We build drive modules for a large maker of classroom robots. Each robot needs two continuous rotation hobby servos, one behind each wheel, that turn without end and take speed and direction from an ordinary servo signal. The robots' chassis panel, wheel hubs and controller are already in production, so the servo must fit them as they are. Our customer reopens prices every year, and we need a servo whose cost can follow.

The robots run on desks and floors, indoors and dry. Children hold wheels still at full command, and this must not burn the servo out. If a wheel creeps at the rest signal, a teacher must be able to correct it without opening anything.

| Need | Target or limit |
|---|---|
| Volume | 100,000 a year |
| Free speed at 6 V | 95 rpm, both ways |
| Stall torque at 6 V | 0.59 N m (59 N at 10 mm radius) |
| Rated torque | 0.196 N m, continuous in air up to 40 °C |
| Wheel held at full command | 60 s at 25 °C, works afterwards |
| Working air | −15 to 70 °C |
| Supply | 4.8 to 6 V, at most 2.5 A |
| Signal | 3.3 to 5 V pulses every 20 ms, rest at 1500 µs; longer pulses turn the shaft anticlockwise, seen from its end |
| Panel | opening 41.5 × 20.6 mm, four screws on 49.5 × 10 mm |
| Room from the panel's mounting face | 30 mm below, 18 mm above |
| Wheel hub | 25-tooth servo spline, 5.9 mm, with a central screw |
| Lead | 300 mm, three-way JR plug, 2.54 mm pitch |
| Mass | at most 45 g |
| Price | €5.50 delivered, falling yearly |

---

**What the wheel asks of the shaft**

The hardest case is a wheel held still: 0.59 N m, with up to 59 N pulling sideways on the spline. The longest-lasting case is a third of that, at 0.196 N m. The speed then drops to about 95 × (1 − 0.196/0.59) = 63 rpm, so the shaft gives 1.3 W out of 4.6 W drawn. A little over 3 W stays in a small closed case.

**A motor for a 20.6 mm slot**

The panel opening limits the body to 40.3 × 20.1 mm. A 17 mm can motor, 16 mm long, just fits across it. I take a 6 V motor that runs free at 17,000 rpm and gives 6.2 mN m at 2.05 A. Wound for 16,600 rpm, it would turn the wheel at only 94 rpm, 1 rpm short. Lead and bridge bring the stall current down to 1.85 A. A 2 ohm winding would draw about 6/2.33 = 2.6 A, over the host's limit unless the controller cut in.

The reduction is 5.1 × 4.4 × 2.8 × 2.6 = 163:1. At 90% per mesh, the stall torque is 6.2 × 0.9 × 163 × 0.9⁴ = about 600 mN m.

| Choice | Taken | Alternative | Why it loses |
|---|---|---|---|
| Motor | upright, spur gears above | lying along the case | needs a right-angle mesh whose depth varies with the motor's seat |
| Stages | four, on two pins | three | with 2.6:1 last, the others need 7.9:1 each; 79 teeth of module 0.3 are 23.7 mm across |
| Gears | moulded acetal | cut brass | about 3.1 g of acetal becomes 19 g, which takes the servo to some 56 g; each gear must also be cut |
| Output support | two ball bearings | plain bushes | 66 N of rated reactions × 0.2 friction × 3 mm = 40 mN m, a fifth of the rated torque |
| Rest setting | trimmer behind a hole | setting stored by signal | the teacher would need a programmer |

**Two pins, and a tower over the motor**

The three compound gears share two pins, 9.45 mm apart. The first and third turn on the centre pin, the second on the end pin. The motor cannot move outward: its can comes within 0.13 mm of the end wall. Its axis therefore lies only 0.3 mm from the end pin's. A small tower bridges the motor pinion and carries the pin, and the second gear has a hollow hub that fits over the tower.

**Teeth, pins and bearings at a dead stop**

Modules grow from 0.3 at the motor to 0.6 at the output.

| Axis | Torque at stall | What carries it |
|---|---|---|
| Output | 0.59 N m | 4.6 mm face, module 0.6 |
| Third gear | 0.25 N m | 3.3 mm face, module 0.5 |
| Second gear | 0.10 N m | 1.5 mm face, module 0.35 |
| First gear | 25 mN m | 1.1 mm face, module 0.3 |
| Motor | 5.5 mN m | 5.6 mN m available |

I estimate 55 MPa at the acetal roots of the last three stages. Acetal yields at about 65 MPa, but at only 40 MPa when at 70 °C. The controller therefore lowers its current limit as it warms, to hold a hot stall to 38 MPa. That is only 5% below an estimated yield, and rated load heats the gears beyond 70 °C, so the limit must be reset from acetal's yield at their real heat.

The output mesh pushes the centre pin with 0.59 N m / 7.07 mm = 84 N, near the middle of an 11 mm span. That is 84 × 11/4 = 231 N mm, or about 700 MPa in a 1.5 mm pin; the third gear's other mesh adds about a tenth. Hardened needle rollers take it, provided that the top cover holds their upper ends.

The output bearings sit 8.8 mm apart. With the wheel's pull at the middle of the exposed spline, 4.25 mm above the upper one, each sees about 100 N at worst. An MR106 (6 × 10 × 2.5 mm) has a static rating of roughly 200 N.

**One moulding sets every centre**

The motor enters from below and the gears from above, so the case has a middle part with a deck between them. The motor's seat, both pin seats and the lower bearing's post are all in this one moulding, within a zone of 0.12 mm. The top cover's seats for pins and bearing are held to the same zone. A separate gear plate would add its own fit between motor and gears.

At rated load in 40 °C air I estimate 86 °C inside. That is too near ABS's softening point, so the case is glass-filled nylon.

| Piece | Material | Process | What it asks of the shape |
|---|---|---|---|
| Top, middle and bottom case | PA6-GF30 | injection moulding | draft, even walls; one slide, in the middle case |
| Output gear, three compound gears | acetal | injection moulding | gates where their stubs pass the neighbours |
| Motor pinion | brass C360 | turned, then hobbed | teeth open at both ends |
| Grommet | TPE | injection moulding | a slide for the lead's slot |
| Label | PET film | die cut | flat |
| Control board | FR4 | etched, placed, reflowed | flat under the motor, corners cut for screws |

The motor, bearings, needle rollers, trimmer, plug and 2 × 30 mm screws are bought. The bearings are a standard size from many makers, which helps when prices are reopened.

**Signal, direction and lead**

The board lies under the motor, whose two tags are soldered straight into it. A controller times each pulse and drives a transistor bridge. Without pulses the bridge is off. After 8 s of stall it rests the motor.

Four meshes leave the shaft turning the same way as the motor. A peg in the deck enters the motor's only locating hole, so the motor cannot be seated with its polarity reversed.

The trimmer faces a 4.2 mm hole in the lead end. A rib 0.2 mm behind it takes the screwdriver's push. The lead's three 1.2 mm cores leave through a grommet trapped in the lower seam.

**Putting it together, and opening it**

1. Press the pinion on the motor; glue the motor into the middle case from below.
2. Fit the board, with its trimmer, lead and grommet, and solder the motor tags.
3. Press in the pins; drop on the first and second gears.
4. Add the output gear with its lower bearing, then the third gear, and grease.
5. Lower the top cover with its bearing.
6. Close the bottom cover over the grommet and drive four screws from below. They form about 3.5 mm of full thread in the top cover.
7. Set the rest point; stick on the label.

Four screws give access to the gears. The motor is glued and soldered, so it is not a service part.

**Check against the brief**

| Target | Verdict |
|---|---|
| 100,000 a year | Moulding and hobbing suit it; capacity to be confirmed |
| 95 rpm free | About 96 rpm by calculation: 17,000/163 = 104 rpm, less 8% lost in lead, bridge and meshes. Only 1% in hand, less than motors scatter, so the motor's order must set a lowest speed and stall torque; to be tested |
| 0.59 N m stall | About 0.60 N m by calculation with a cool motor, under 2% in hand, so to be tested; missed at 70 °C, where the limit leaves about 0.59 × 38/55 = 0.41 N m. Question for the buyer: must a hot servo give the full 0.59 N m? That would take a stronger motor as well as the stronger teeth that a caught wheel already calls for |
| 0.196 N m to 40 °C | Heat estimated good to 45 °C; fatigue of the acetal teeth, at 18 MPa and about 90 °C, must be worked out, then tested |
| Held wheel, 60 s | Missed if a turning wheel is caught: there is no clutch, so a dead stop from full speed or a wheel forced by hand can strip teeth. Before release it needs a clutch that slips above the stall torque but before the teeth yield, and a plastic for the last three stages that stays strong enough for this at 70 °C; their room, wear and price must be worked out, then the 60 s tested |
| −15 to 70 °C | To be tested; above 45 °C the rated load lasts only minutes |
| 4.8 to 6 V, 2.5 A | 1.85 A at stall by calculation; a reversal at full speed would draw nearly twice that, so the controller must hold it to 2.5 A; low supply and cold start to be tested |
| Signal and direction | Direction met by the peg; pulses to be tested |
| Creep corrected, nothing opened | The servo stays shut; the buyer must say whether a screwdriver reaches the trimmer hole, 15 mm below the panel's mounting face, in a closed robot. If not, the trimmer must move |
| Panel | Met: 40.3 × 20.1 mm body in a 41.5 × 20.6 mm opening, holes on 49.5 × 10 mm. The grommet stands out 4.6 mm, so the servo goes in tilted, lead end first |
| 30 mm below, 18 mm above | Met: 26.3 and 16.0 mm |
| Spline | Met: 25 teeth, 5.9 mm. The 2.5 mm hole suits a 3 mm thread-forming screw; the buyer has yet to confirm the hub's |
| Lead | Met: 300 mm, JR plug |
| 45 g | Met: about 40 g |
| €5.50 | Not costed; served by moulded gears and case, and standard bearings |

The model does not yet include the changes this table calls for: it still has acetal gears in the last three stages and no clutch.

Of these weak spots I accept the first, as the robots run in the dry; the second stays open:

- The seams have no gaskets and the trimmer hole is open, so the servo must stay dry.
- The two fast meshes have fine teeth. By estimate, moulding scatter makes each run rough in 7 to 8% of a lot. Before release the seats' 0.12 mm zone must be narrowed, or these teeth redrawn to bear it.

design.py (build123d, millimetres) builds the pieces and their assembly, and ends with product, the parts list, where each made piece names the folder of its shop programs. Its other words: bodies: what moves as one, the first standing still; joins: how the copies of a body hold; joints: a tree, each at 0 in the pose drawn; holds_by: the pair that keeps a setting, or hand, or load; couples: gears, screws, belts and cables; cables: drawn only; order: each copy with the way it comes from, and how far; show: about six seconds of the product at work; yearly: how many are made in a year; spec: the ratings, loads, sizes and flows of such a product; drives: what moves each axis; tools: tool points with their payload; tolerances: datums, sizes and fits that matter, by piece. Part 1 of 2:

FILE: design.py
import math
from collections import namedtuple

from build123d import *


# Case. Names that end in _Z are heights above the floor, on which the screw heads stand.
CASE_L, CASE_W, CORNER_R = 40.3, 20.1, 1.0  # at the lower seam
DRAFT = 0.5
BASE_Z, LOW_SEAM_Z, HIGH_SEAM_Z = 0.5, 5.3, 26.3
TAPER = 2 * (HIGH_SEAM_Z - LOW_SEAM_Z) * math.tan(math.radians(DRAFT))
TOP_L, TOP_W, TOP_R = CASE_L - TAPER, CASE_W - TAPER, CORNER_R - TAPER / 2  # at the upper seam
LEAD_IN = 0.3
ROOM_R, BLEND_R = 0.6, 0.35  # upright corners of the rooms, and blends at floors and roots
LIP_H, LIP_SKIRT, LIP_PLAY = 0.8, 0.65, 0.1  # stepped lips at both seams; the gear pins set the top cover within their play
LIP_L, LIP_W, LIP_GAP = 30, 10, 5.6  # their lengths on the sides and ends, and their gaps beside the large wheels

# Case screws
SCREW_D, SCREW_L, SCREW_HEAD_D, SCREW_HEAD_H = 2, 30, 3.8, 1.66
SCREW_PITCH_X, SCREW_PITCH_Y = 35.5, 15.3
SCREW_CLEAR_D, SCREW_PILOT_D, PILOT_TOP_Z = 2.2, 1.6, 33.5
COLUMN_R = 2.0  # corner columns round the screws
CORE_MEET_Z = 16  # the screw holes are narrowest here

# Gear train, 163:1. The acetal roots of the last three stages bear 18 MPa when rated and 55 MPa when stalled; it yields at 65.
# At 70 C it yields at 40, and the controller's current limit holds a stall to 38.
# The shifts include the backlash, 0.075 to 0.1. Every mesh runs free 0.085 under its centres, and keeps a tooth in contact 0.13 over them.
Gear = namedtuple("Gear", "module teeth pressure_angle shift tip_d root_d")
MOTOR_PINION, WHEEL_1 = Gear(0.3, 10, 20, 0.35, 3.85, 2.46), Gear(0.3, 51, 20, -0.69, 15.65, 14.2)
PINION_1, WHEEL_2 = Gear(0.35, 10, 25, 0.3, 4.4, 2.75), Gear(0.35, 44, 25, -0.56, 15.9, 14.25)
PINION_2, WHEEL_3 = Gear(0.5, 10, 25, 0.15, 6.15, 3.9), Gear(0.5, 28, 25, -0.44, 14.7, 12.45)
PINION_3, WHEEL_4 = Gear(0.6, 10, 25, 0.4, 7.6, 4.9), Gear(0.6, 26, 25, -0.04, 17, 14.3)
ROOT_BLEND = 0.3  # height of the blend at a tooth's root, in modules
OUTPUT_X, OUTPUT_CENTRES, PIN_CENTRES, MOTOR_CENTRES = -10, 11.1, 9.45, 9.15
CENTRE_X = OUTPUT_X + OUTPUT_CENTRES
END_X, MOTOR_X = CENTRE_X + PIN_CENTRES, CENTRE_X + MOTOR_CENTRES
FACE_1, FACE_2, FACE_3, FACE_4, WHEEL_GAP = 1.1, 1.5, 3.3, 4.6, 0.4  # widths of the wheels and the gap between them
GEAR_1_Z = 22.5
GEAR_2_Z = GEAR_1_Z + FACE_1 + WHEEL_GAP
GEAR_3_Z = GEAR_4_Z = GEAR_2_Z + FACE_2 + WHEEL_GAP
GEARS_TOP_Z = GEAR_4_Z + FACE_4 + WHEEL_GAP + FACE_3
THRUST_GAP, THRUST_R, GEAR_END_PLAY = 0.05, 1.7, 0.3  # gap under the gears' thrust faces, their radius, and the play over them
THRUST_X = 1.2  # radius at which the thrust faces are gauged
HUB_R, HUB_WALL, HUB_TAPER, HUB_TOP_Z = 5.2, 1.05, 0.45, GEAR_4_Z + FACE_4  # hollow hub of gear 2
WEB_R, RELIEF_1, RELIEF_3 = 5.2, 0.3, 0.7  # recesses in gears 1 and 3, which the centre pin's bosses enter
GATE_2_R, GATE_3_R, GATE_SEAT_D, DIMPLE_DEPTH = 5.5, 3.2, 1.6, 0.2  # gates, placed so that their stubs pass the neighbours
MOTOR_PINION_Z, MOTOR_PINION_H, MOTOR_PINION_BORE = 22.1, 2.0, 1.45

# Gear pins, needle rollers: pressed lightly to the floors of their seats in the deck, and shut in by round sockets in the top cover
PIN_D, CENTRE_PIN_L, END_PIN_L, PIN_TOP_Z, PIN_HEADROOM = 1.5, 15, 10, 35.9, 0.25
GEAR_BORE, PIN_PRESS_D, PIN_SOCKET_D = 1.56, 1.485, 1.56
SEAT_POSITION, FACE_BAND = 0.12, 0.07  # zone of the seats about the centre pin's; plus or minus on thrust faces
FIT_BANDS = {2: [-0.025, 0.04], 6: [-0.04, 0.04], 10: [-0.05, 0.05]}  # of the moulded fits, up to these diameters

# Ball bearings MR106. Each outer ring is pressed in up to a shoulder, the lower in the output gear, the upper in the top cover.
# Each inner ring slips on, so no press passes through the balls, and the rings can follow a lean of the shaft of 1 degree.
BEARING_D, BEARING_OD, BEARING_B = 6, 10, 2.5
BEARING_RING, BALL_D, BALLS = 0.55, 1.2, 11
GEAR_PRESS, COVER_PRESS, BEARING_SLIP = 0.08, 0.06, 0.05
UPPER_BEARING_Z, OUTPUT_END_PLAY = 34.7, 0.25
SHAFT_SHOULDER_R, BORE_SHOULDER_R = 3.3, 4.5

# Output: 25-tooth servo spline, 5.9 across
SPLINE_TEETH, SPLINE_D, SPLINE_ROOT_D, SPLINE_TIP_R = 25, 5.9, 5.45, 0.6
SPLINE_Z, SPLINE_TOP_Z = 37.6, 42.3
HORN_HOLE_D, HORN_SINK_D, HORN_SINK_DEPTH = 2.5, 3.3, 0.5
HORN_HOLE_DEPTH, OUTPUT_CORE_D, OUTPUT_CORE_Z = 7, 3.4, 34.1

# Top cover
SHOULDER_Z, PANEL_Z, BOSS_Z, PAD_Z, COLLAR_Z, CROWN_Z = 34.3, 34.7, 36.6, 37.1, 37.6, 38.1
PANEL_INSET, EDGE_R = 0.55, 0.2
BOSS_D, COLLAR_D, CROWN_D, SHAFT_HOLE_D = 19.4, 13.2, 11, 6.3
PAD_X0, PAD_X1, PAD_W = 1.6, 14, 17.6
BUMP_X, BUMP_R, BUMP_BLEND_R, STEP_R = 1.8, 2.3, 1.0, 5.8  # rounds over the centre pin and the end pin
FIELD_X, FIELD_L, FIELD_W, FIELD_DEPTH = 17.6, 1.8, 15, 0.1  # shallow field in the panel's end
LABEL_L, LABEL_W, LABEL_R, LABEL_T, LABEL_RECESS = 10.8, 16, 0.9, 0.1, 0.15
LUG_SPAN, LUG_W, LUG_T, LUG_R, LUG_ROOT_R = 54.2, 18, 2.4, 1.0, 0.5
MOUNT_X, MOUNT_Y, MOUNT_D, MOUNT_SLOT = 49.5, 10, 4.3, 2.7  # standard servo mounting pattern
LUG_RIB_W, LUG_RIB_H, LUG_RIB_TIP = 1.4, 1.9, 0.8
COVER_WALL = 1.1
END_SOCKET_Z = GEARS_TOP_Z + GEAR_END_PLAY  # mouths of the pin sockets
CENTRE_SOCKET_Z = END_SOCKET_Z - RELIEF_3

# Middle case, inside
CASE_WALL, RIM_WALL = 1.15, 1.5
DECK_Z, DECK_T, RIB_T, DECK_RIB_Z = 21.9, 1.2, 0.9, 25.3
BAY_PLAY = 0.3  # the rim is hollowed round the output wheel and the wheel of gear 2
CENTRE_SEAT_Z, END_SEAT_Z = GEAR_1_Z + RELIEF_1 - THRUST_GAP, 28.1  # mouths of the pin seats
POST_TOP_Z, POST_CORE_R = GEAR_4_Z + BEARING_B, 2.1  # post of the lower bearing
TOWER_R, TOWER_ROOF_Z, TOWER_ROOM_Z, TOWER_POST_R = 3.7, 25.9, 24.8, 2.0
GEAR_1_ROOM_R, TOWER_SHUT_OFF = 8, 3  # gear 1 passes tower and post within this radius
POCKET_Z, POCKET_PLAY, POCKET_ANGLE = 13, 0.05, 45  # curved wall of the motor pocket
BOARD_RIB_X, BOARD_RIB_Y, BOARD_PLAY = -10, 7.4, 0.2
TRIM_HOLE_D = 4.2
BACKSTOP_Z = 14.3  # lower edge of the rib behind the trimmer

# Bottom cover
BOTTOM_DRAFT, SLOPE_Z, SLOPE_ANGLE, HEAD_NOTCH_R = 1.5, 2.6, 20, 2.15
BOTTOM_WALL, FLOOR_T = 1.25, 1.0
LEDGE_X, LEDGE_L = (BOARD_RIB_X, 13.2), 1.0

# Motor
MOTOR_D, MOTOR_L, MOTOR_FACE_Z, MOTOR_SHAFT_D = 17, 16, 20.3, 1.5
MOTOR_BOSS_D, MOTOR_BOSS_H = 5, 1.4
MOTOR_TAG_Y, MOTOR_TAG_W, MOTOR_TAG_T, MOTOR_TAG_L = 6, 1.2, 0.3, 1.8
MOTOR_PEG_Y, MOTOR_PEG_D, MOTOR_PEG_H = 5, 1.6, 0.8
ARMATURE_D, ARMATURE_L = 11.6, 7.5

# Board and trimmer
BOARD_X0, BOARD_X1, BOARD_W, BOARD_T = -17.6, 17.6, 16.8, 1.0
BOARD_Z = MOTOR_FACE_Z - MOTOR_L - BOARD_T
BOARD_NOTCH_R, BOARD_BOSS_HOLE, BOARD_TAG_HOLE = 2.3, 5.4, 1.4
LEAD_PAD_X, LEAD_PAD_PITCH, LEAD_HOLE = -14.4, 2.0, 0.8
TRIM_X, TRIM_H, TRIM_W, TRIM_T = -11.4, 7, 9.8, 4.8  # 9 mm side-adjust trimmer, CA9-H2.5
TRIM_FLANGE_D, TRIM_FLANGE_T, TRIM_PLAY = 5.2, 0.8, 0.02  # its rotor's flanges lie flush in the body
TRIM_LEGS, TRIM_LEG_HOLE, TRIM_ROTOR_D = ((0, 2.5), (2.5, 0), (0, -2.5)), 1.3, 4
TRIM_Z = BOARD_Z + BOARD_T + TRIM_H

# Lead, grommet and plug
LEAD_Z, CORE_D = 5, 1.2
FLANGE_W, FLANGE_H, FLANGE_T = 6.4, 4.8, 1.2
SLEEVE_W, SLEEVE_H, SLEEVE_L, SLEEVE_R, SLEEVE_DRAFT = 5.2, 3, 3.4, 0.9, 3
NOTCH_W, NOTCH_H, NOTCH_R, NECK_SQUEEZE = 5.2, 3.1, 0.4, 0.2  # the case squeezes the neck on to the lead
INNER_FLANGE_H, INNER_FLANGE_T = 4.2, 0.8
COIL_X, COIL_R, COIL_TURNS, TAIL_L = -70, 15, 2.5, 7
PLUG_L, PLUG_W, PLUG_T, PLUG_GRIP_L, PLUG_STEP, PLUG_PITCH = 14, 7.9, 2.6, 4.8, 0.15, 2.54  # JR servo plug
CONTACT_W, CONTACT_X0, CONTACT_X1, LATCH_X, WINDOW_X, PLUG_FUNNEL = 1.6, 2, 13.2, 8.4, 10.4, 0.4
PLUG_AT = (COIL_X + TAIL_L, -2 * COIL_R, PLUG_T / 2 + PLUG_STEP)

LOW = (Align.CENTER, Align.CENTER, Align.MIN)
HIGH = (Align.CENTER, Align.CENTER, Align.MAX)


def tan(degrees):
    return math.tan(math.radians(degrees))


def up(z):
    """A sketch plane at z that extrudes upward."""
    return Plane.XY.offset(z)


def down(z):
    """A sketch plane at z that extrudes downward."""
    return Plane((0, 0, z), x_dir=(1, 0, 0), z_dir=(0, 0, -1))


def drafted(sketch, height, angle=DRAFT, blend=0):
    """A sketch extruded along its plane's normal, its sides leaning in by the draft angle, its far edges rounded by blend."""
    plane = Plane(sketch.faces()[0])
    with BuildPart(mode=Mode.PRIVATE) as prism:
        extrude(sketch, height)
        draft([f for f in prism.faces() if abs(f.normal_at().dot(plane.z_dir)) < 0.5], plane, angle)
        if blend:
            fillet(prism.faces().sort_by(Axis(plane.origin, plane.z_dir))[-1].edges(), blend)
    return prism.part


def spun(x, base, outline):
    """A solid of revolution about the upright axis at x, from corners (radius, height) or (radius, height, blend); base is the piece's own zero."""
    with BuildPart(mode=Mode.PRIVATE) as solid:
        with BuildSketch(Plane.XZ) as section:
            Polygon(*[(r, z - base) for r, z, *_ in outline], align=None)
            for r, z, *blend in outline:
                if blend:
                    fillet(section.vertices().sort_by_distance((r, z - base, 0))[0], *blend)
        revolve(axis=Axis.Z)
    return Pos(x, 0, 0) * solid.part


def corner_blocks(radius):
    """The four corners of the case, each rounded about its screw."""
    reach = 10
    with BuildSketch(mode=Mode.PRIVATE) as blocks:
        with GridLocations(SCREW_PITCH_X + reach - 2 * radius, SCREW_PITCH_Y + reach - 2 * radius, 2, 2):
            RectangleRounded(reach, reach, radius)
    return blocks.sketch


def room(length, width, column_r=COLUMN_R, corner_r=ROOM_R):
    """The plan of a room between the four corner columns."""
    with BuildSketch(mode=Mode.PRIVATE) as plan:
        Rectangle(length, width)
        add(corner_blocks(column_r), mode=Mode.SUBTRACT)
        fillet([v for v in plan.vertices() if abs(v.X) > length / 2 - 0.01 or abs(v.Y) > width / 2 - 0.01], corner_r)
    return plan.sketch


def lips(length, width, grow=0.0, both_ends=True):
    """A cross whose arms end in the lips of a seam; grow makes it the rebate."""
    with BuildSketch(mode=Mode.PRIVATE) as cross:
        reach = length / 2 - LIP_SKIRT - LIP_PLAY + grow
        Rectangle(LIP_L + 2 * grow, width - 2 * (LIP_SKIRT + LIP_PLAY - grow))
        Rectangle(reach, LIP_W + 2 * grow, align=(Align.MIN, Align.CENTER))
        if both_ends:
            Rectangle(reach, LIP_W + 2 * grow, align=(Align.MAX, Align.CENTER))
    return cross.sketch


def teeth_outline(gear, turn=0.0):
    """An involute spur gear with rounded roots; a tooth lies on +x, turned by so many pitches."""
    angle = math.radians(gear.pressure_angle)
    base, tip, root = gear.module * gear.teeth / 2 * math.cos(angle), gear.tip_d / 2, gear.root_d / 2
    foot = root + ROOT_BLEND * gear.module
    start = max(foot, base)
    radii = [start + (tip - start) * (k / 4) ** 1.5 for k in range(5)]
    pitch, edges = 2 * math.pi / gear.teeth, []

    def point(r, middle, side):
        roll = math.acos(min(base / r, 1))
        half = (math.pi / 2 + 2 * gear.shift * math.tan(angle)) / gear.teeth + math.tan(angle) - angle - math.tan(roll) + roll
        return Vector(r * math.cos(middle + side * half), r * math.sin(middle + side * half))

    for k in range(gear.teeth):
        middle = (k + turn) * pitch
        for side in (-1, 1):
            edges.append(Edge.make_spline([point(r, middle, side) for r in radii]))
            if foot < base:
                edges.append(Edge.make_line(point(foot, middle, side), point(base, middle, side)))
        edges.append(Edge.make_three_point_arc(*(point(tip, middle, side) for side in (-1, 0, 1))))
        blend_ends = []
        for tooth, side in ((middle, 1), (middle + pitch, -1)):  # a blend from each flank down to the root circle
            flank_end = point(foot, tooth, side)
            heading = (flank_end - point(foot + 0.001, tooth, side)).normalized()
            across = heading.rotate(Axis.Z, -90 * side)
            blend = (foot**2 - root**2) / (2 * (root - flank_end.dot(across)))
            blend_ends.append((flank_end + across * blend).normalized() * root)
            edges.append(Edge.make_tangent_arc(flank_end, heading, blend_ends[-1]))
        edges.append(Edge.make_three_point_arc(blend_ends[0], (blend_ends[0] + blend_ends[1]).normalized() * root, blend_ends[1]))
    face = Face(Wire.combine(edges)[0])
    return face if face.normal_at().Z > 0 else -face


def tip_chamfer(pinion, z, way):
    """What comes off a pinion's tips at its free end z, so that they slide into mesh; the teeth run from there along way."""
    r = pinion.tip_d / 2
    return spun(0, 0, [(r - LEAD_IN, z), (r + LEAD_IN, z), (r + LEAD_IN, z + 2 * way * LEAD_IN)])


def gear_bore(z0, z1):
    """The running bore of a compound gear, with a lead-in at both ends."""
    r, c = GEAR_BORE / 2, LEAD_IN / 2
    return spun(0, 0, [(0, z0), (r + c, z0), (r, z0 + LEAD_IN), (r, z1 - LEAD_IN), (r + c, z1), (0, z1)])


def pin_hole(x, base, d, mouth, floor):
    """A blind seat for a gear pin, with its lead-in."""
    lead = math.copysign(LEAD_IN, floor - mouth)
    return spun(x, base, [(0, mouth), (d / 2 + LEAD_IN / 2, mouth), (d / 2, mouth + lead), (d / 2, floor), (0, floor)])


def make_top_cover():
    base = HIGH_SEAM_Z
    ceiling, roof = PANEL_Z - COVER_WALL - base, BOSS_Z - COVER_WALL - base
    wall_x = TOP_L / 2 - LUG_T * tan(DRAFT)
    seat_r, seat_top = (BEARING_OD - COVER_PRESS) / 2, UPPER_BEARING_Z + BEARING_B
    with BuildPart() as cover:
        with BuildSketch():
            RectangleRounded(TOP_L, TOP_W, TOP_R)
        extrude(amount=SHOULDER_Z - base, taper=DRAFT)
        fillet(cover.edges().group_by(Axis.Z)[-1], EDGE_R)
        with BuildSketch(up(SHOULDER_Z - base)):  # raised panel
            RectangleRounded(TOP_L - 2 * PANEL_INSET, TOP_W - 2 * PANEL_INSET, TOP_R - EDGE_R)
        extrude(amount=PANEL_Z - SHOULDER_Z, taper=5)
        fillet(cover.edges().group_by(Axis.Z)[-1], EDGE_R)
        with BuildSketch(up(ceiling)) as hump:  # round boss, and the hump over gears 2 and 3
            with Locations((OUTPUT_X, 0)):
                Circle(BOSS_D / 2)
                Rectangle(PAD_X1 - OUTPUT_X, PAD_W, align=(Align.MIN, Align.CENTER))
            fillet(hump.vertices().filter_by_position(Axis.X, OUTPUT_X, PAD_X0), 2)
        extrude(amount=BOSS_Z - base - ceiling, taper=DRAFT)
        fillet(cover.edges().group_by(Axis.Z)[-1], EDGE_R)
        with BuildSketch(up(ceiling), mode=Mode.PRIVATE) as pad:  # label pad, and its bump over the centre pin
            with Locations((PAD_X0, 0)):
                Rectangle(PAD_X1 - PAD_X0, PAD_W, align=(Align.MIN, Align.CENTER))
            with Locations((BUMP_X, 0)):
                Circle(BUMP_R)
            fillet([v for v in pad.vertices() if BUMP_R / 2 < abs(v.Y) < PAD_W / 4], BUMP_BLEND_R)
        add(drafted(pad.sketch, PAD_Z - base - ceiling, blend=EDGE_R / 2))
        add(spun(END_X, base, [  # round step over the end pin
            (0, SHOULDER_Z), (STEP_R + LEAD_IN, SHOULDER_Z), (STEP_R + LEAD_IN, PANEL_Z), (STEP_R, PANEL_Z, EDGE_R),
            (STEP_R - (BOSS_Z - PANEL_Z) * tan(DRAFT), BOSS_Z, EDGE_R / 2), (0, BOSS_Z)]))
        with BuildSketch(up(PANEL_Z - base)):
            with Locations((FIELD_X, 0)):
                RectangleRounded(FIELD_L, FIELD_W, EDGE_R)
        extrude(amount=-FIELD_DEPTH, mode=Mode.SUBTRACT)
        for diameter, z0, z1 in ((COLLAR_D, BOSS_Z, COLLAR_Z), (CROWN_D, COLLAR_Z, CROWN_Z)):
            with BuildSketch(up(z0 - base)):
                with Locations((OUTPUT_X, 0)):
                    Circle(diameter / 2)
            extrude(amount=z1 - z0, taper=2)
            fillet(cover.edges().group_by(Axis.Z)[-1], EDGE_R)
        with BuildSketch(up(PAD_Z - base)):
            with Locations(((PAD_X0 + PAD_X1) / 2, 0)):
                RectangleRounded(LABEL_L + 0.3, LABEL_W + 0.3, LABEL_R + 0.15)
        extrude(amount=-LABEL_RECESS, mode=Mode.SUBTRACT)

        with BuildPart() as lugs:
            with BuildSketch(mode=Mode.PRIVATE) as plan:
                RectangleRounded(LUG_SPAN, LUG_W, LUG_R)
                with GridLocations(MOUNT_X, MOUNT_Y, 2, 2):
                    Circle(MOUNT_D / 2, mode=Mode.SUBTRACT)
                with GridLocations(MOUNT_X + MOUNT_D, MOUNT_Y, 2, 2):
                    Rectangle(MOUNT_D, MOUNT_SLOT, mode=Mode.SUBTRACT)
                fillet([v for v in plan.vertices() if abs(abs(abs(v.Y) - MOUNT_Y / 2) - MOUNT_SLOT / 2) < 0.01], EDGE_R)
            add(drafted(plan.sketch, LUG_T))
            fillet(lugs.edges().group_by(Axis.Z)[-1], EDGE_R / 2)
            with BuildSketch(Plane.XZ):  # sloping ribs
                with Locations((0, LUG_T)):
                    half = [(LUG_SPAN / 2 - 0.1, -EDGE_R), (LUG_SPAN / 2 - 0.15, LUG_RIB_TIP), (wall_x - EDGE_R, LUG_RIB_H)]
                    Polygon(*half, *[(-x, z) for x, z in reversed(half)], align=None)
            extrude(amount=LUG_RIB_W / 2, both=True)
            with BuildSketch(Plane.XZ):  # blends at the lugs' roots
                with Locations((0, LUG_T)):
                    Rectangle(2 * (wall_x + 0.9 * LUG_ROOT_R), 0.9 * LUG_ROOT_R, align=(Align.CENTER, Align.MIN))
                with Locations((0, LUG_T + LUG_ROOT_R + 0.01)):
                    with GridLocations(2 * (wall_x + LUG_ROOT_R + 0.01), 0, 2, 1):
                        Circle(LUG_ROOT_R, mode=Mode.SUBTRACT)
            extrude(amount=LUG_W / 2 - 0.75 * EDGE_R, both=True)

        add(drafted(room(TOP_L - 2 * COVER_WALL, TOP_W - 2 * COVER_WALL), ceiling, blend=BLEND_R), mode=Mode.SUBTRACT)  # gear room
        dome_foot = ceiling - 2 * BLEND_R  # under the room's blend, so that the core draws straight out
        with BuildSketch(up(dome_foot), mode=Mode.PRIVATE) as dome:
            with Locations((OUTPUT_X, 0)):
                Circle(BOSS_D / 2 - COVER_WALL)
                Rectangle(PAD_X1 - COVER_WALL - OUTPUT_X, PAD_W - 2 * COVER_WALL, align=(Align.MIN, Align.CENTER))
            with Locations((END_X, 0)):
                Circle(STEP_R - COVER_WALL)
            fillet([v for v in dome.vertices() if abs(v.Y) > 1], ROOM_R)
        add(drafted(dome.sketch, roof - dome_foot, blend=BLEND_R), mode=Mode.SUBTRACT)
        with BuildSketch(up(roof)):  # keeps the wall even under the label pad
            with Locations((PAD_X0 + COVER_WALL, 0)):
                RectangleRounded(END_X + THRUST_R / 2 - PAD_X0 - COVER_WALL, PAD_W - 2 * (COVER_WALL + ROOM_R), ROOM_R, align=(Align.MIN, Align.CENTER))
        extrude(amount=PAD_Z - LABEL_RECESS - BOSS_Z, taper=45, mode=Mode.SUBTRACT)
        with Locations((OUTPUT_X, 0, UPPER_BEARING_Z - base)):  # bearing ring
            Cone(BEARING_OD / 2 + COVER_WALL, BEARING_OD / 2 + COVER_WALL + 0.05, BOSS_Z - UPPER_BEARING_Z, align=LOW)
        for x, mouth in ((CENTRE_X, CENTRE_SOCKET_Z), (END_X, END_SOCKET_Z)):  # pin sockets
            with Locations((x, 0, mouth - base)):
                Cone(THRUST_R, THRUST_R + 0.05, BOSS_Z - mouth, align=LOW)
            add(pin_hole(x, base, PIN_SOCKET_D, mouth, PIN_TOP_Z + PIN_HEADROOM), mode=Mode.SUBTRACT)
        add(spun(OUTPUT_X, base, [
            (0, UPPER_BEARING_Z), (seat_r + LEAD_IN, UPPER_BEARING_Z), (seat_r, UPPER_BEARING_Z + LEAD_IN), (seat_r, seat_top),
            (BORE_SHOULDER_R, seat_top), (BORE_SHOULDER_R, seat_top + 0.15), (SHAFT_HOLE_D / 2, seat_top + 0.15),
            (SHAFT_HOLE_D / 2, CROWN_Z), (0, CROWN_Z)]), mode=Mode.SUBTRACT)
        with BuildSketch():  # rebate for the lips
            add(lips(TOP_L, TOP_W, LIP_PLAY))
        extrude(amount=LIP_H + 0.1, mode=Mode.SUBTRACT)
        with GridLocations(SCREW_PITCH_X, SCREW_PITCH_Y, 2, 2):
            Cone(SCREW_PILOT_D / 2 + 0.03, SCREW_PILOT_D / 2 - 0.03, PILOT_TOP_Z - base, align=LOW, mode=Mode.SUBTRACT)
            Cone(SCREW_CLEAR_D / 2, SCREW_PILOT_D / 2, LEAD_IN, align=LOW, mode=Mode.SUBTRACT)
    return cover.part


def pinion_well():
    """The seat of the motor's boss and the room of its pinion, in the middle case."""
    r, seat_top = (MOTOR_BOSS_D + POCKET_PLAY) / 2, MOTOR_FACE_Z + MOTOR_BOSS_H
    return spun(MOTOR_X, LOW_SEAM_Z, [
        (0, MOTOR_FACE_Z), (r + LEAD_IN, MOTOR_FACE_Z), (r, MOTOR_FACE_Z + LEAD_IN), (r, seat_top),
        (r - (TOWER_ROOM_Z - seat_top) * tan(TOWER_SHUT_OFF), TOWER_ROOM_Z), (0, TOWER_ROOM_Z)])


def make_middle_case():
    base = LOW_SEAM_Z
    height, deck, under, face = HIGH_SEAM_Z - base, DECK_Z - base, DECK_Z - DECK_T - base, MOTOR_FACE_Z - base
    pocket_r, post_r = MOTOR_D / 2 + POCKET_PLAY, (BEARING_D - BEARING_SLIP) / 2
    with BuildPart() as case:
        with BuildSketch():
            RectangleRounded(CASE_L, CASE_W, CORNER_R)
        extrude(amount=height, taper=DRAFT)
        with BuildSketch(up(height)):  # lips
            add(lips(TOP_L, TOP_W))
        extrude(amount=LIP_H)
        chamfer(case.edges().group_by(Axis.Z)[-1], LEAD_IN, LEAD_IN / 2, reference=case.faces().sort_by(Axis.Z)[-1])
        with BuildSketch(down(height + LIP_H), mode=Mode.PRIVATE) as well:  # above the deck
            add(room(TOP_L - 2 * RIM_WALL, TOP_W - 2 * RIM_WALL))
            for x, wheel in ((OUTPUT_X, WHEEL_4), (END_X, WHEEL_2)):
                with Locations((x, 0)):
                    bay = Circle(wheel.tip_d / 2 + BAY_PLAY)
                fillet([v for v in well.vertices() if abs(math.hypot(v.X - x, v.Y) - bay.radius) < 0.001 and abs(v.Y) > 1], ROOM_R)
        add(drafted(well.sketch, height + LIP_H - deck, blend=BLEND_R), mode=Mode.SUBTRACT)
        with BuildSketch(up(height)):  # the lips stop short of the wheels' bays
            Rectangle(CASE_L, LIP_GAP)
            with Locations((OUTPUT_X, 0)):
                Rectangle(LIP_GAP, CASE_W)
        extrude(amount=LIP_H, mode=Mode.SUBTRACT)
        add(drafted(room(CASE_L - 2 * CASE_WALL, CASE_W - 2 * CASE_WALL), under, blend=BLEND_R), mode=Mode.SUBTRACT)  # for motor and trimmer
        with BuildSketch():  # rebate for the bottom cover's lips
            add(lips(CASE_L, CASE_W, LIP_PLAY, both_ends=False))
        extrude(amount=LIP_H + 0.1, mode=Mode.SUBTRACT)

        # Under the deck
        with BuildSketch(down(under), mode=Mode.PRIVATE) as pocket:
            tie_x = pocket_r * math.cos(math.radians(POCKET_ANGLE))
            with Locations((MOTOR_X, 0)):
                Circle(pocket_r + CASE_WALL)
            with Locations((MOTOR_X - tie_x, 0)):
                Rectangle(CASE_L, CASE_L, align=(Align.MIN, Align.CENTER), mode=Mode.SUBTRACT)
                Rectangle(CASE_WALL, CASE_W - CASE_WALL, align=(Align.MAX, Align.CENTER))
            with Locations((MOTOR_X, 0)):
                Circle(pocket_r, mode=Mode.SUBTRACT)
        add(drafted(pocket.sketch, under + base - POCKET_Z))
        with BuildSketch(down(under), mode=Mode.PRIVATE) as backstop:  # takes the screwdriver's push off the trimmer's legs
            back = TRIM_X + TRIM_T + BOARD_PLAY
            with Locations((back, 0)):
                Rectangle(MOTOR_X - pocket_r - CASE_WALL / 2 - back, CASE_WALL, align=(Align.MIN, Align.CENTER))
        add(drafted(backstop.sketch, under + base - BACKSTOP_Z, blend=BLEND_R))
        with BuildSketch(down(under)):  # seat of the motor's face, and the foot of the centre pin
            with Locations((MOTOR_X, 0)):
                Circle(MOTOR_BOSS_D / 2 + CASE_WALL)
                SlotCenterToCenter(2 * MOTOR_PEG_Y, MOTOR_PEG_D + RIB_T, rotation=90)
            with Locations((CENTRE_X, 0)):
                Circle(THRUST_R + 0.1)
        extrude(amount=under - face)
        with Locations((MOTOR_X, MOTOR_PEG_Y, face)):  # peg against the motor's turning
            Cone(MOTOR_PEG_D / 2 - 0.2, MOTOR_PEG_D / 2 - 0.05, MOTOR_PEG_H, align=HIGH)
        rib_end, finger_end = LIP_H + LEAD_IN, BOARD_Z + BOARD_T + BOARD_PLAY - base
        for side in (-1, 1):  # ribs whose fingers hold the board down
            with BuildSketch(down(under), mode=Mode.PRIVATE) as rib:
                with Locations((BOARD_RIB_X, side * (BOARD_RIB_Y + 0.9))):
                    Rectangle(CASE_WALL + 0.1, 2.2)
            add(drafted(rib.sketch, under - rib_end))
            with Locations((BOARD_RIB_X, side * (BOARD_RIB_Y + 0.55), rib_end)):
                Box(RIB_T, 1.1, rib_end - finger_end, align=HIGH)

        # On the deck
        with BuildSketch(up(deck)):
            with Locations((OUTPUT_X, 0)):
                Rectangle(RIB_T, TOP_W - RIM_WALL)
                Rectangle(TOP_L / 2 + OUTPUT_X - RIM_WALL / 2, RIB_T, align=(Align.MAX, Align.CENTER))
        extrude(amount=DECK_RIB_Z - DECK_Z)
        add(spun(OUTPUT_X, base, [  # post of the lower bearing
            (0, DECK_Z - DECK_T), (BORE_SHOULDER_R, DECK_Z - DECK_T), (BORE_SHOULDER_R, DECK_Z), (SHAFT_SHOULDER_R + 0.05, DECK_Z, BLEND_R),
            (SHAFT_SHOULDER_R, GEAR_4_Z), (post_r, GEAR_4_Z), (post_r, POST_TOP_Z - LEAD_IN), (post_r - LEAD_IN, POST_TOP_Z), (0, POST_TOP_Z)]))
        add(spun(OUTPUT_X, base, [
            (0, DECK_Z - DECK_T), (POST_CORE_R, DECK_Z - DECK_T), (POST_CORE_R - 0.2, POST_TOP_Z - DECK_T, ROOM_R), (0, POST_TOP_Z - DECK_T)]), mode=Mode.SUBTRACT)
        with Locations((END_X, 0, deck)):  # tower over the motor pinion
            Cone(TOWER_R, TOWER_R - 0.1, TOWER_ROOF_Z - DECK_Z, align=LOW)
            Cone(TOWER_POST_R + 0.15, TOWER_POST_R, END_SEAT_Z - DECK_Z, align=LOW)
        with Locations((CENTRE_X, 0, deck)):
            Cone(GEAR_1_ROOM_R, GEAR_1_ROOM_R + 0.06, END_SEAT_Z - DECK_Z, align=LOW, mode=Mode.SUBTRACT)
            Cylinder(THRUST_R, CENTRE_SEAT_Z - DECK_Z, align=LOW)
        add(pinion_well(), mode=Mode.SUBTRACT)
        add(pin_hole(CENTRE_X, base, PIN_PRESS_D, CENTRE_SEAT_Z, PIN_TOP_Z - CENTRE_PIN_L), mode=Mode.SUBTRACT)
        add(pin_hole(END_X, base, PIN_PRESS_D, END_SEAT_Z, PIN_TOP_Z - END_PIN_L), mode=Mode.SUBTRACT)

        with Locations((0, 0, CORE_MEET_Z - base)):
            with GridLocations(SCREW_PITCH_X, SCREW_PITCH_Y, 2, 2):
                r, below, above = SCREW_CLEAR_D / 2, CORE_MEET_Z - base, HIGH_SEAM_Z - CORE_MEET_Z
                Cone(r + below * tan(DRAFT), r, below, align=HIGH, mode=Mode.SUBTRACT)
                Cone(r, r + above * tan(DRAFT), above, align=LOW, mode=Mode.SUBTRACT)
        with BuildSketch(Plane.YZ.offset(-CASE_L / 2)):  # trimmer hole and the grommet's notch
            with Locations((0, TRIM_Z - base)):
                Circle(TRIM_HOLE_D / 2)
            with Locations((0, LEAD_Z - base)):
                RectangleRounded(NOTCH_W, NOTCH_H, NOTCH_R)
        extrude(amount=2 * CASE_WALL, mode=Mode.SUBTRACT)
    return case.part


def make_bottom_cover():
    base = BASE_Z
    height, seat = LOW_SEAM_Z - base, SCREW_HEAD_H - base
    with BuildPart() as cover:
        with BuildSketch(down(height), mode=Mode.PRIVATE) as rim:
            RectangleRounded(CASE_L, CASE_W, CORNER_R)
        add(drafted(rim.sketch, LOW_SEAM_Z - SLOPE_Z, BOTTOM_DRAFT))
        add(drafted(cover.faces().sort_by(Axis.Z)[0], SLOPE_Z - base, SLOPE_ANGLE))  # sloping lower edge
        fillet(cover.edges().filter_by_position(Axis.Z, SLOPE_Z - base - 0.01, SLOPE_Z - base + 0.01), 0.8)
        with BuildSketch():  # notches for the screw heads
            add(corner_blocks(HEAD_NOTCH_R))
        extrude(amount=seat, mode=Mode.SUBTRACT)
        fillet([e for e in cover.edges().group_by(Axis.Z)[0] if e.length > LIP_W / 2], 2 * EDGE_R)
        with BuildSketch(up(height)):  # lips
            add(lips(CASE_L, CASE_W, both_ends=False))
        extrude(amount=LIP_H)
        chamfer(cover.edges().group_by(Axis.Z)[-1], LEAD_IN, LEAD_IN / 2, reference=cover.faces().sort_by(Axis.Z)[-1])
        tray = down(height + LIP_H) * room(CASE_L - 2 * BOTTOM_WALL, CASE_W - 2 * BOTTOM_WALL)  # room for the board
        add(drafted(tray, height + LIP_H - seat - FLOOR_T), mode=Mode.SUBTRACT)
        sump = down(seat + FLOOR_T) * room(CASE_L - 2 * BOTTOM_WALL - 0.3, CASE_W - 2 * BOTTOM_WALL - 0.3, HEAD_NOTCH_R + RIB_T, ROOM_R + EDGE_R)
        add(drafted(sump, seat, SLOPE_ANGLE / 2, BLEND_R), mode=Mode.SUBTRACT)
        with BuildSketch(up(FLOOR_T)):  # ledges under the board
            with Locations(*[(x, side * (BOARD_RIB_Y + 0.85)) for x in LEDGE_X for side in (-1, 1)]):
                Rectangle(LEDGE_L, 1.5)
        extrude(amount=BOARD_Z - BOARD_PLAY - base - FLOOR_T, taper=1)
        with GridLocations(SCREW_PITCH_X, SCREW_PITCH_Y, 2, 2):
            Cone(SCREW_CLEAR_D / 2, SCREW_CLEAR_D / 2 + 0.08, height, align=LOW, mode=Mode.SUBTRACT)
        with BuildSketch(Plane.YZ.offset(-CASE_L / 2)):  # the grommet's notch
            with Locations((0, LEAD_Z - base)):
                RectangleRounded(NOTCH_W, NOTCH_H, NOTCH_R)
        extrude(amount=2 * BOTTOM_WALL, mode=Mode.SUBTRACT)
    return cover.part


def make_output_gear():
    base = GEAR_4_Z
    seat_r, seat_top, shaft_r = (BEARING_OD - GEAR_PRESS) / 2, base + BEARING_B, (BEARING_D - BEARING_SLIP) / 2
    relief, hole_r, floor = POST_TOP_Z + 0.3, HORN_HOLE_D / 2, SPLINE_TOP_Z - HORN_HOLE_DEPTH
    pitch, web, shoulder = 360 / SPLINE_TEETH, base + FACE_4, UPPER_BEARING_Z - OUTPUT_END_PLAY
    with BuildPart() as gear:
        with BuildSketch(up(SPLINE_Z - base)):  # serrations with round crests and roots
            with BuildLine():
                flank = (SPLINE_D + SPLINE_ROOT_D) / 2
                for k in range(2 * SPLINE_TEETH):
                    arc = ((flank, -0.5), (SPLINE_ROOT_D if k % 2 else SPLINE_D, 0), (flank, 0.5))
                    ThreePointArc(*[Vector(d / 2, 0).rotate(Axis.Z, (k + part) * pitch / 2) for d, part in arc])
            make_face()
        extrude(amount=SPLINE_TOP_Z - SPLINE_Z)
        r = SPLINE_D / 2
        add(spun(0, base, [  # rounded tip
            (0, SPLINE_TOP_Z), (r - LEAD_IN, SPLINE_TOP_Z, SPLINE_TIP_R), (r + LEAD_IN, SPLINE_TOP_Z - 3 * SPLINE_TIP_R),
            (r + LEAD_IN, SPLINE_TOP_Z + 1), (0, SPLINE_TOP_Z + 1)]), mode=Mode.SUBTRACT)
        add(spun(0, base, [  # hub and seat of the upper bearing
            (0, base), (BORE_SHOULDER_R, base), (BORE_SHOULDER_R, web), (SHAFT_SHOULDER_R + 0.15, web, BLEND_R),
            (SHAFT_SHOULDER_R + 0.1, shoulder), (shaft_r, shoulder),
            (shaft_r, SPLINE_Z - LEAD_IN), (r + 0.01, SPLINE_Z), (0, SPLINE_Z)]))
        extrude(teeth_outline(WHEEL_4), FACE_4)
        add(spun(0, base, [  # seat of the lower bearing and the cored hub
            (0, base), (seat_r + LEAD_IN, base), (seat_r, base + LEAD_IN), (seat_r, seat_top), (BORE_SHOULDER_R, seat_top),
            (BORE_SHOULDER_R, relief, EDGE_R), (OUTPUT_CORE_D / 2, relief, BLEND_R),
            (OUTPUT_CORE_D / 2 - 0.1, OUTPUT_CORE_Z, ROOM_R), (0, OUTPUT_CORE_Z)]), mode=Mode.SUBTRACT)
        add(spun(0, base, [  # for the horn's thread-forming screw
            (0, floor), (hole_r - 0.06, floor, ROOM_R), (hole_r, SPLINE_TOP_Z - HORN_SINK_DEPTH), (HORN_SINK_D / 2, SPLINE_TOP_Z), (0, SPLINE_TOP_Z)]), mode=Mode.SUBTRACT)
    return gear.part


def make_gear_1():
    height, relief = GEAR_3_Z - THRUST_GAP - GEAR_1_Z, RELIEF_1
    with BuildPart() as gear:
        extrude(teeth_outline(WHEEL_1), FACE_1)
        extrude(teeth_outline(PINION_1, 0.5), height)
        add(tip_chamfer(PINION_1, height, -1), mode=Mode.SUBTRACT)
        add(spun(0, 0, [(0, 0), (WEB_R, 0), (WEB_R - relief, relief), (0, relief)]), mode=Mode.SUBTRACT)
        add(gear_bore(relief, height), mode=Mode.SUBTRACT)
    return gear.part


def make_gear_2():
    base = GEAR_2_Z
    web, inside, ceiling, thrust = base + FACE_2, HUB_R - HUB_WALL, HUB_TOP_Z - HUB_WALL, END_SEAT_Z + THRUST_GAP
    with BuildPart() as gear:
        extrude(teeth_outline(WHEEL_2), FACE_2)
        extrude(teeth_outline(PINION_2, 0.5), GEARS_TOP_Z - base)
        add(tip_chamfer(PINION_2, GEARS_TOP_Z - base, -1), mode=Mode.SUBTRACT)
        add(spun(0, base, [
            (0, base), (HUB_R + ROOM_R, base), (HUB_R + ROOM_R, web), (HUB_R, web, BLEND_R), (HUB_R - HUB_TAPER, HUB_TOP_Z, ROOM_R), (0, HUB_TOP_Z)]))
        add(spun(0, base, [
            (0, base), (inside, base), (inside - HUB_TAPER, ceiling, ROOM_R), (THRUST_R + 0.2, ceiling), (THRUST_R, thrust), (0, thrust)]), mode=Mode.SUBTRACT)
        with Locations((GATE_2_R, 0)):  # dimple for the gate
            Cone(GATE_SEAT_D / 2 + 0.1, GATE_SEAT_D / 2, DIMPLE_DEPTH, align=LOW, mode=Mode.SUBTRACT)
        add(gear_bore(thrust - base, GEARS_TOP_Z - base), mode=Mode.SUBTRACT)
    return gear.part


def make_gear_3():
    height, relief = GEARS_TOP_Z - GEAR_3_Z, RELIEF_3
    with BuildPart() as gear:
        extrude(teeth_outline(PINION_3, 0.5), height)
        add(tip_chamfer(PINION_3, 0, 1), mode=Mode.SUBTRACT)
        extrude(Pos(0, 0, height - FACE_3) * teeth_outline(WHEEL_3), FACE_3)
        add(spun(0, 0, [(0, height), (0, height - relief), (WEB_R - 0.6, height - relief, BLEND_R), (WEB_R - 0.3, height)]), mode=Mode.SUBTRACT)
        with Locations((0, GATE_3_R, height)):  # pad for the gate
            Cone(GATE_SEAT_D / 2, GATE_SEAT_D / 2 - 0.1, 2 * relief, align=HIGH)
        add(gear_bore(0, height - relief), mode=Mode.SUBTRACT)
    return gear.part


def make_motor_pinion():
    with BuildPart() as pinion:
        extrude(teeth_outline(MOTOR_PINION), MOTOR_PINION_H)
        r = MOTOR_PINION_BORE / 2
        add(spun(0, 0, [(0, 0), (r + LEAD_IN / 2, 0), (r, LEAD_IN / 2), (r, MOTOR_PINION_H), (0, MOTOR_PINION_H)]), mode=Mode.SUBTRACT)
    return pinion.part


def make_grommet():
    """Origin on the lead's axis at the case's outer face."""
    neck = BOTTOM_WALL + 0.05
    with BuildPart() as grommet:
        with BuildSketch(Plane.YZ):
            RectangleRounded(FLANGE_W, FLANGE_H, NOTCH_R)
        extrude(amount=-FLANGE_T)
        fillet(grommet.faces().sort_by(Axis.X)[0].edges(), EDGE_R)
        with BuildSketch(Plane((-FLANGE_T, 0, 0), x_dir=(0, 1, 0), z_dir=(-1, 0, 0))):
            RectangleRounded(SLEEVE_W, SLEEVE_H, SLEEVE_R)
        extrude(amount=SLEEVE_L, taper=SLEEVE_DRAFT)
        fillet(grommet.faces().filter_by(Axis.X).sort_by(Axis.X)[1].inner_wires()[0].edges(), LEAD_IN)
        with BuildSketch(Plane.YZ):  # neck and inner flange
            RectangleRounded(NOTCH_W, NOTCH_H + 2 * NECK_SQUEEZE, NOTCH_R)
        extrude(amount=neck)
        with BuildSketch(Plane.YZ.offset(neck)):
            RectangleRounded(FLANGE_W, INNER_FLANGE_H, NOTCH_R)
        extrude(amount=INNER_FLANGE_T)
        with BuildSketch(Plane.YZ):
            SlotOverall(3 * CORE_D, CORE_D)
        extrude(amount=FLANGE_T + SLEEVE_L, both=True, mode=Mode.SUBTRACT)
    return grommet.part


def make_label():
    with BuildPart() as label:
        with BuildSketch():
            RectangleRounded(LABEL_L, LABEL_W, LABEL_R)
        extrude(amount=LABEL_T)
    return label.part


def board_outline():
    with BuildSketch(mode=Mode.PRIVATE) as plan:
        with Locations((BOARD_X0, 0)):
            Rectangle(BOARD_X1 - BOARD_X0, BOARD_W, align=(Align.MIN, Align.CENTER))
        add(corner_blocks(BOARD_NOTCH_R), mode=Mode.SUBTRACT)
        with Locations((MOTOR_X, 0)):
            Circle(BOARD_BOSS_HOLE / 2, mode=Mode.SUBTRACT)
    return plan.sketch


def make_board():
    with BuildPart() as board:
        with BuildSketch():
            add(board_outline())
            with Locations((MOTOR_X, MOTOR_TAG_Y), (MOTOR_X, -MOTOR_TAG_Y)):
                Circle(BOARD_TAG_HOLE / 2, mode=Mode.SUBTRACT)
            with Locations(*[(TRIM_X + x, y) for x, y in TRIM_LEGS]):
                Circle(TRIM_LEG_HOLE / 2, mode=Mode.SUBTRACT)
            with Locations(*[(LEAD_PAD_X, k * LEAD_PAD_PITCH) for k in (-1, 0, 1)]):
                Circle(LEAD_HOLE / 2, mode=Mode.SUBTRACT)
        extrude(amount=BOARD_T)
    return board.part


def make_motor_can():  # origin in the middle of the front face
    with BuildPart() as can:
        Cylinder(MOTOR_D / 2, MOTOR_L, align=HIGH)
        fillet(can.edges().group_by(Axis.Z)[-1], 0.6)
        Cylinder(MOTOR_BOSS_D / 2, MOTOR_BOSS_H, align=LOW)
        chamfer(can.edges().group_by(Axis.Z)[-1], LEAD_IN)
        with Locations((0, 0, -MOTOR_L)):
            Cylinder(MOTOR_BOSS_D / 2, MOTOR_BOSS_H, align=HIGH)
            with GridLocations(0, 2 * MOTOR_TAG_Y, 1, 2):
                Box(MOTOR_TAG_W, MOTOR_TAG_T, MOTOR_TAG_L, align=HIGH)
        with Locations((0, MOTOR_PEG_Y)):  # locating hole, on the plus tag's side
            Cylinder(MOTOR_PEG_D / 2, MOTOR_PEG_H + 0.2, align=HIGH, mode=Mode.SUBTRACT)
        bush, magnet, steel = MOTOR_SHAFT_D / 2 + 0.02, ARMATURE_D / 2 + 0.3, MOTOR_D / 2 - 0.5
        add(spun(0, 0, [  # bushes, magnet bore and brush room
            (0, MOTOR_BOSS_H), (bush, MOTOR_BOSS_H), (bush, -1.2), (steel, -1.2), (steel, -2.2), (magnet, -2.2), (magnet, -11.5), (steel, -11.5),
            (steel, 1.5 - MOTOR_L), (bush, 1.5 - MOTOR_L), (bush, -0.8 - MOTOR_L), (0, -0.8 - MOTOR_L)]), mode=Mode.SUBTRACT)
    return can.part


def make_motor_rotor():
    tip, stack = MOTOR_PINION_Z + MOTOR_PINION_H - MOTOR_FACE_Z, -3.1
    with BuildPart() as rotor:
        with Locations((0, 0, tip)):
            Cylinder(MOTOR_SHAFT_D / 2, tip + MOTOR_L + 0.75, align=HIGH)
        chamfer(rotor.edges().group_by(Axis.Z)[-1], LEAD_IN / 2)
        with BuildSketch(down(stack)):  # three-pole stack
            Circle(ARMATURE_D / 2)
            with PolarLocations(ARMATURE_D / 2, 3):
                Rectangle(7, 1.2, mode=Mode.SUBTRACT)
        extrude(amount=ARMATURE_L)
        with Locations((0, 0, stack - ARMATURE_L / 2)):  # windings
            with PolarLocations(3, 3, 60):
                Box(3, 4.4, ARMATURE_L + 2.6)
        with Locations((0, 0, -1.25)):  # spacer and commutator
            Cylinder(1.5, MOTOR_L - 2.8, align=HIGH)
    return rotor.part


def bearing_ring(r0):
    with BuildPart(mode=Mode.PRIVATE) as ring:
        with BuildSketch(Plane.XZ) as section:
            with Locations((r0, 0)):
                Rectangle(BEARING_RING, BEARING_B, align=(Align.MIN, Align.MIN))
            chamfer(section.vertices(), 0.08)
            with Locations(((BEARING_D + BEARING_OD) / 4, BEARING_B / 2)):
                Circle(BALL_D / 2 + 0.01, mode=Mode.SUBTRACT)
        revolve(axis=Axis.Z)
    return ring.part


def make_bearing_inner_ring():
    with BuildPart() as ring:
        add(bearing_ring(BEARING_D / 2))
    return ring.part


def make_bearing_outer_ring():
    with BuildPart() as ring:
        add(bearing_ring(BEARING_OD / 2 - BEARING_RING))
        with Locations((0, 0, BEARING_B / 2)):
            with PolarLocations((BEARING_D + BEARING_OD) / 4 + 0.03, BALLS, 10):
                Sphere(BALL_D / 2 + 0.03, rotation=(0, 0, 180))
    return ring.part

def gear_pin(length):
    with BuildPart() as pin:
        Cylinder(PIN_D / 2, length, align=LOW)
        chamfer(pin.edges().filter_by(GeomType.CIRCLE), LEAD_IN / 2)
    return pin.part


def make_centre_pin():
    return gear_pin(CENTRE_PIN_L)


def make_end_pin():
    return gear_pin(END_PIN_L)


def make_case_screw():
    with BuildPart() as screw:
        Cylinder(SCREW_HEAD_D / 2, SCREW_HEAD_H, align=LOW)
        fillet(screw.edges().group_by(Axis.Z)[-1], 0.8)
        add(spun(0, 0, [(0, 0), (0, -SCREW_L), (0.2, -SCREW_L), (SCREW_D / 2, 1.6 - SCREW_L), (SCREW_D / 2, 0)]))
        for turn in (0, 90):  # cross recess
            with BuildSketch(Plane.XZ.rotated((0, 0, turn))):
                Polygon((-0.3, 0.5), (0.3, 0.5), (1, SCREW_HEAD_H), (-1, SCREW_HEAD_H), align=None)
            extrude(amount=0.25, both=True, mode=Mode.SUBTRACT)
    return screw.part


def make_trimmer_body():  # origin on the board between the track's legs
    seat = TRIM_FLANGE_T + TRIM_PLAY
    with BuildPart() as body:
        with BuildSketch(Plane.YZ):
            with Locations((0, TRIM_H)):
                RectangleRounded(TRIM_W, TRIM_W, 1.5)
                Circle(TRIM_ROTOR_D / 2 + TRIM_PLAY, mode=Mode.SUBTRACT)
        extrude(amount=TRIM_T)
        with BuildSketch(Plane.YZ, Plane.YZ.offset(TRIM_T - seat)):  # seats of the rotor's flanges
            with Locations((0, TRIM_H)):
                Circle(TRIM_FLANGE_D / 2 + TRIM_PLAY)
        extrude(amount=seat, mode=Mode.SUBTRACT)
        with Locations(*[(x + 0.15, y, 0) for x, y in TRIM_LEGS]):
            Box(0.3, 1.8, TRIM_H - TRIM_W / 2 + 0.5, align=LOW)
            Box(0.3, 0.9, BOARD_T + 0.8, align=HIGH)
    return body.part


def make_trimmer_rotor():  # origin on its axis
    with BuildPart() as rotor:
        with BuildSketch(Plane.YZ):
            Circle(TRIM_ROTOR_D / 2)
        extrude(amount=TRIM_T)
        with BuildSketch(Plane.YZ, Plane.YZ.offset(TRIM_T - TRIM_FLANGE_T)):
            Circle(TRIM_FLANGE_D / 2)
        extrude(amount=TRIM_FLANGE_T)
        with BuildSketch(Plane.YZ):  # cross slot for the screwdriver
            Rectangle(3, 0.7)
            Rectangle(0.7, 3)
        extrude(amount=2, mode=Mode.SUBTRACT)
    return rotor.part


def make_plug_housing():  # origin in the middle of the rear face, the mouth toward +x
    bore = CONTACT_W + 0.1
    with BuildPart() as plug:
        with BuildSketch(Plane.YZ) as nose:
            Rectangle(PLUG_W, PLUG_T)
            chamfer(nose.vertices().group_by(Axis.Y)[0], 0.5)  # the key
        extrude(amount=PLUG_L)
        with BuildSketch(Plane.YZ):
            with Locations((0, -PLUG_STEP / 2)):
                Rectangle(PLUG_W + 2 * PLUG_STEP, PLUG_T + PLUG_STEP)
        extrude(amount=PLUG_GRIP_L)
        for width, length in ((bore, CONTACT_X1), (1, PLUG_L)):
            with BuildSketch(Plane.YZ):
                with GridLocations(PLUG_PITCH, 0, 3, 1):
                    Rectangle(width, width)
            extrude(amount=length, mode=Mode.SUBTRACT)
        with BuildSketch(Plane.YZ.offset(PLUG_L)):  # funnels for the pins
            with GridLocations(PLUG_PITCH, 0, 3, 1):
                Rectangle(1 + 2 * PLUG_FUNNEL, 1 + 2 * PLUG_FUNNEL)
        extrude(amount=-PLUG_FUNNEL, taper=45, mode=Mode.SUBTRACT)
        with BuildSketch():  # windows and latch tongues
            with Locations(*[(WINDOW_X, k * PLUG_PITCH) for k in (-1, 0, 1)]):
                Rectangle(WINDOW_X - PLUG_GRIP_L - 0.2, bore + 0.2, align=(Align.MAX, Align.CENTER))
            with Locations(*[(LATCH_X, k * PLUG_PITCH) for k in (-1, 0, 1)]):
                Rectangle(LATCH_X, bore - 0.4, align=(Align.MAX, Align.CENTER), mode=Mode.SUBTRACT)
        extrude(amount=PLUG_T, mode=Mode.SUBTRACT)
    return plug.part


def make_plug_contact():  # socket for a 0.64 square pin, and its crimp barrel
    with BuildPart() as contact:
        with BuildSketch(Plane.YZ.offset(LATCH_X)):
            Rectangle(CONTACT_W + 0.1, CONTACT_W + 0.1)
            Rectangle(0.64, 0.64, mode=Mode.SUBTRACT)
        extrude(amount=CONTACT_X1 - LATCH_X)
        with BuildSketch(Plane.YZ.offset(CONTACT_X0)):
            Circle(CONTACT_W / 2)
            Circle(CORE_D / 2, mode=Mode.SUBTRACT)
        extrude(amount=LATCH_X - CONTACT_X0)
    return contact.part


def lead_core(k):
    """The way of core k (-1 signal, 0 plus, 1 ground): board, grommet, coil, plug."""
    y, radius, steps = k * CORE_D, COIL_R + k * CORE_D, round(8 * COIL_TURNS)
    inside = -CASE_L / 2 + BOTTOM_WALL + INNER_FLANGE_T
    way = [([LEAD_PAD_X, k * LEAD_PAD_PITCH, BOARD_Z + BOARD_T + 0.3], [-1, -0.15 * k, 0.25]),
           ([inside, y, LEAD_Z], [-1, 0, 0]),
           ([-CASE_L / 2 - FLANGE_T - SLEEVE_L, y, LEAD_Z], [-1, 0, 0])]
    for step in range(steps + 1):
        angle, z = math.radians(45 * step), LEAD_Z + (PLUG_AT[2] - LEAD_Z) * step / steps
        way.append(([COIL_X - radius * math.sin(angle), radius * math.cos(angle) - COIL_R, z], [-math.cos(angle), -math.sin(angle), 0]))
    way += [([PLUG_AT[0] + x, PLUG_AT[1] - k * PLUG_PITCH, PLUG_AT[2]], [1, 0, 0]) for x in (0, CONTACT_X0 + 1)]
    return [["case", point, heading] for point, heading in way]


def fit(x, z, d, position=None):
    """A moulded diameter that fits or runs; with a position, its place sets a centre distance of the gears."""
    feature = {"at": [round(x, 2), 0, round(z, 2)], "d": d, "size": next(band for most, band in FIT_BANDS.items() if d <= most)}
    return {**feature, "position": position} if position else feature


def thrust_face(x, z):
    """A moulded face that sets an end play."""
    return {"at": [round(x, 2), 0, round(z, 2)], "place": FACE_BAND}


def gear_tolerances(z0, z1):
    """A compound gear's bore, and its length between the thrust faces at z0 and z1."""
    return {"general": "ISO 2768-mK", "datums": [[THRUST_X, 0, round(z0, 2)], [GEAR_BORE / 2, 0, round((z0 + z1) / 2, 2)]],
            "features": [fit(0, (z0 + z1) / 2, GEAR_BORE), thrust_face(THRUST_X, z1)]}


if __name__ == "__main__":
    screw, contact = make_case_screw(), make_plug_contact()
    inner_ring, outer_ring = make_bearing_inner_ring(), make_bearing_outer_ring()
    assembly = Compound(children=[
        Location((0, 0, LOW_SEAM_Z)) * make_middle_case(),  # Middle case-1
        Location((0, 0, HIGH_SEAM_Z)) * make_top_cover(),  # Top cover-1
        Location((0, 0, BASE_Z)) * make_bottom_cover(),  # Bottom cover-1
        Location((OUTPUT_X, 0, GEAR_4_Z)) * make_output_gear(),  # Output gear-1
        Location((CENTRE_X, 0, GEAR_3_Z)) * make_gear_3(),  # Third gear-1
        Location((END_X, 0, GEAR_2_Z)) * make_gear_2(),  # Second gear-1
        Location((CENTRE_X, 0, GEAR_1_Z)) * make_gear_1(),  # First gear-1
        Location((MOTOR_X, 0, MOTOR_PINION_Z), (0, 0, 180 / MOTOR_PINION.teeth)) * make_motor_pinion(),  # Motor pinion-1
        Location((CENTRE_X, 0, PIN_TOP_Z - CENTRE_PIN_L)) * make_centre_pin(),  # Centre pin-1
        Location((END_X, 0, PIN_TOP_Z - END_PIN_L)) * make_end_pin(),  # End pin-1
        *[Location((OUTPUT_X, 0, z)) * inner_ring for z in (GEAR_4_Z, UPPER_BEARING_Z)],  # Bearing inner ring
        *[Location((OUTPUT_X, 0, z)) * outer_ring for z in (GEAR_4_Z, UPPER_BEARING_Z)],  # Bearing outer ring
        Location((MOTOR_X, 0, MOTOR_FACE_Z)) * make_motor_can(),  # Motor can-1
        Location((MOTOR_X, 0, MOTOR_FACE_Z)) * make_motor_rotor(),  # Motor rotor-1
        Location((0, 0, BOARD_Z)) * make_board(),  # Control board-1
        Location((TRIM_X, 0, BOARD_Z + BOARD_T)) * make_trimmer_body(),  # Trimmer body-1
        Location((TRIM_X, 0, TRIM_Z)) * make_trimmer_rotor(),  # Trimmer rotor-1
        Location((-CASE_L / 2, 0, LEAD_Z)) * make_grommet(),  # Grommet-1
        Location(((PAD_X0 + PAD_X1) / 2, 0, PAD_Z - LABEL_RECESS)) * make_label(),  # Label-1
        *[place * Location((0, 0, SCREW_HEAD_H), (180, 0, 0)) * screw for place in GridLocations(SCREW_PITCH_X, SCREW_PITCH_Y, 2, 2)],  # Case screw
        Location(PLUG_AT) * make_plug_housing(),  # Plug housing-1
        *[Location(PLUG_AT) * Location((0, k * PLUG_PITCH, 0)) * contact for k in (-1, 0, 1)],  # Plug contact
    ])

MOTOR = ("brushed DC motor 17 x 16, 6 V, 17000 rpm, stall torque 0.0062 N m at 2.05 A, knurled 1.5 shaft, plastic end cap, "
         "one locating hole on the plus tag's side, anticlockwise seen from the shaft")
PIN = "needle roller {} x {}, hardened and ground, diameter 0/-0.005, length 0/-0.2"
BEARING = "ball bearing MR106, 6 x 10 x 2.5"
TRIMMER = "trimmer potentiometer 5k, 9 mm, side adjust (CA9-H2.5)"
PLUG = "JR plug for supply and signal, 3 crimp sockets at 2.54, 6 V 3 A"
SCREWS = [f"Case screw-{n}" for n in (1, 2, 3, 4)]
FROM_ABOVE, FROM_BELOW = {"from": [0, 0, 1], "travel": 30}, {"from": [0, 0, -1], "travel": 35}
AXES = {"output": (OUTPUT_X, UPPER_BEARING_Z), "third gear": (CENTRE_X, HUB_TOP_Z), "second gear": (END_X, HUB_TOP_Z),
        "first gear": (CENTRE_X, GEAR_2_Z), "motor": (MOTOR_X, MOTOR_FACE_Z)}

product = {
    "name": "Continuous rotation hobby servo, standard size",
    "yearly": 100000,
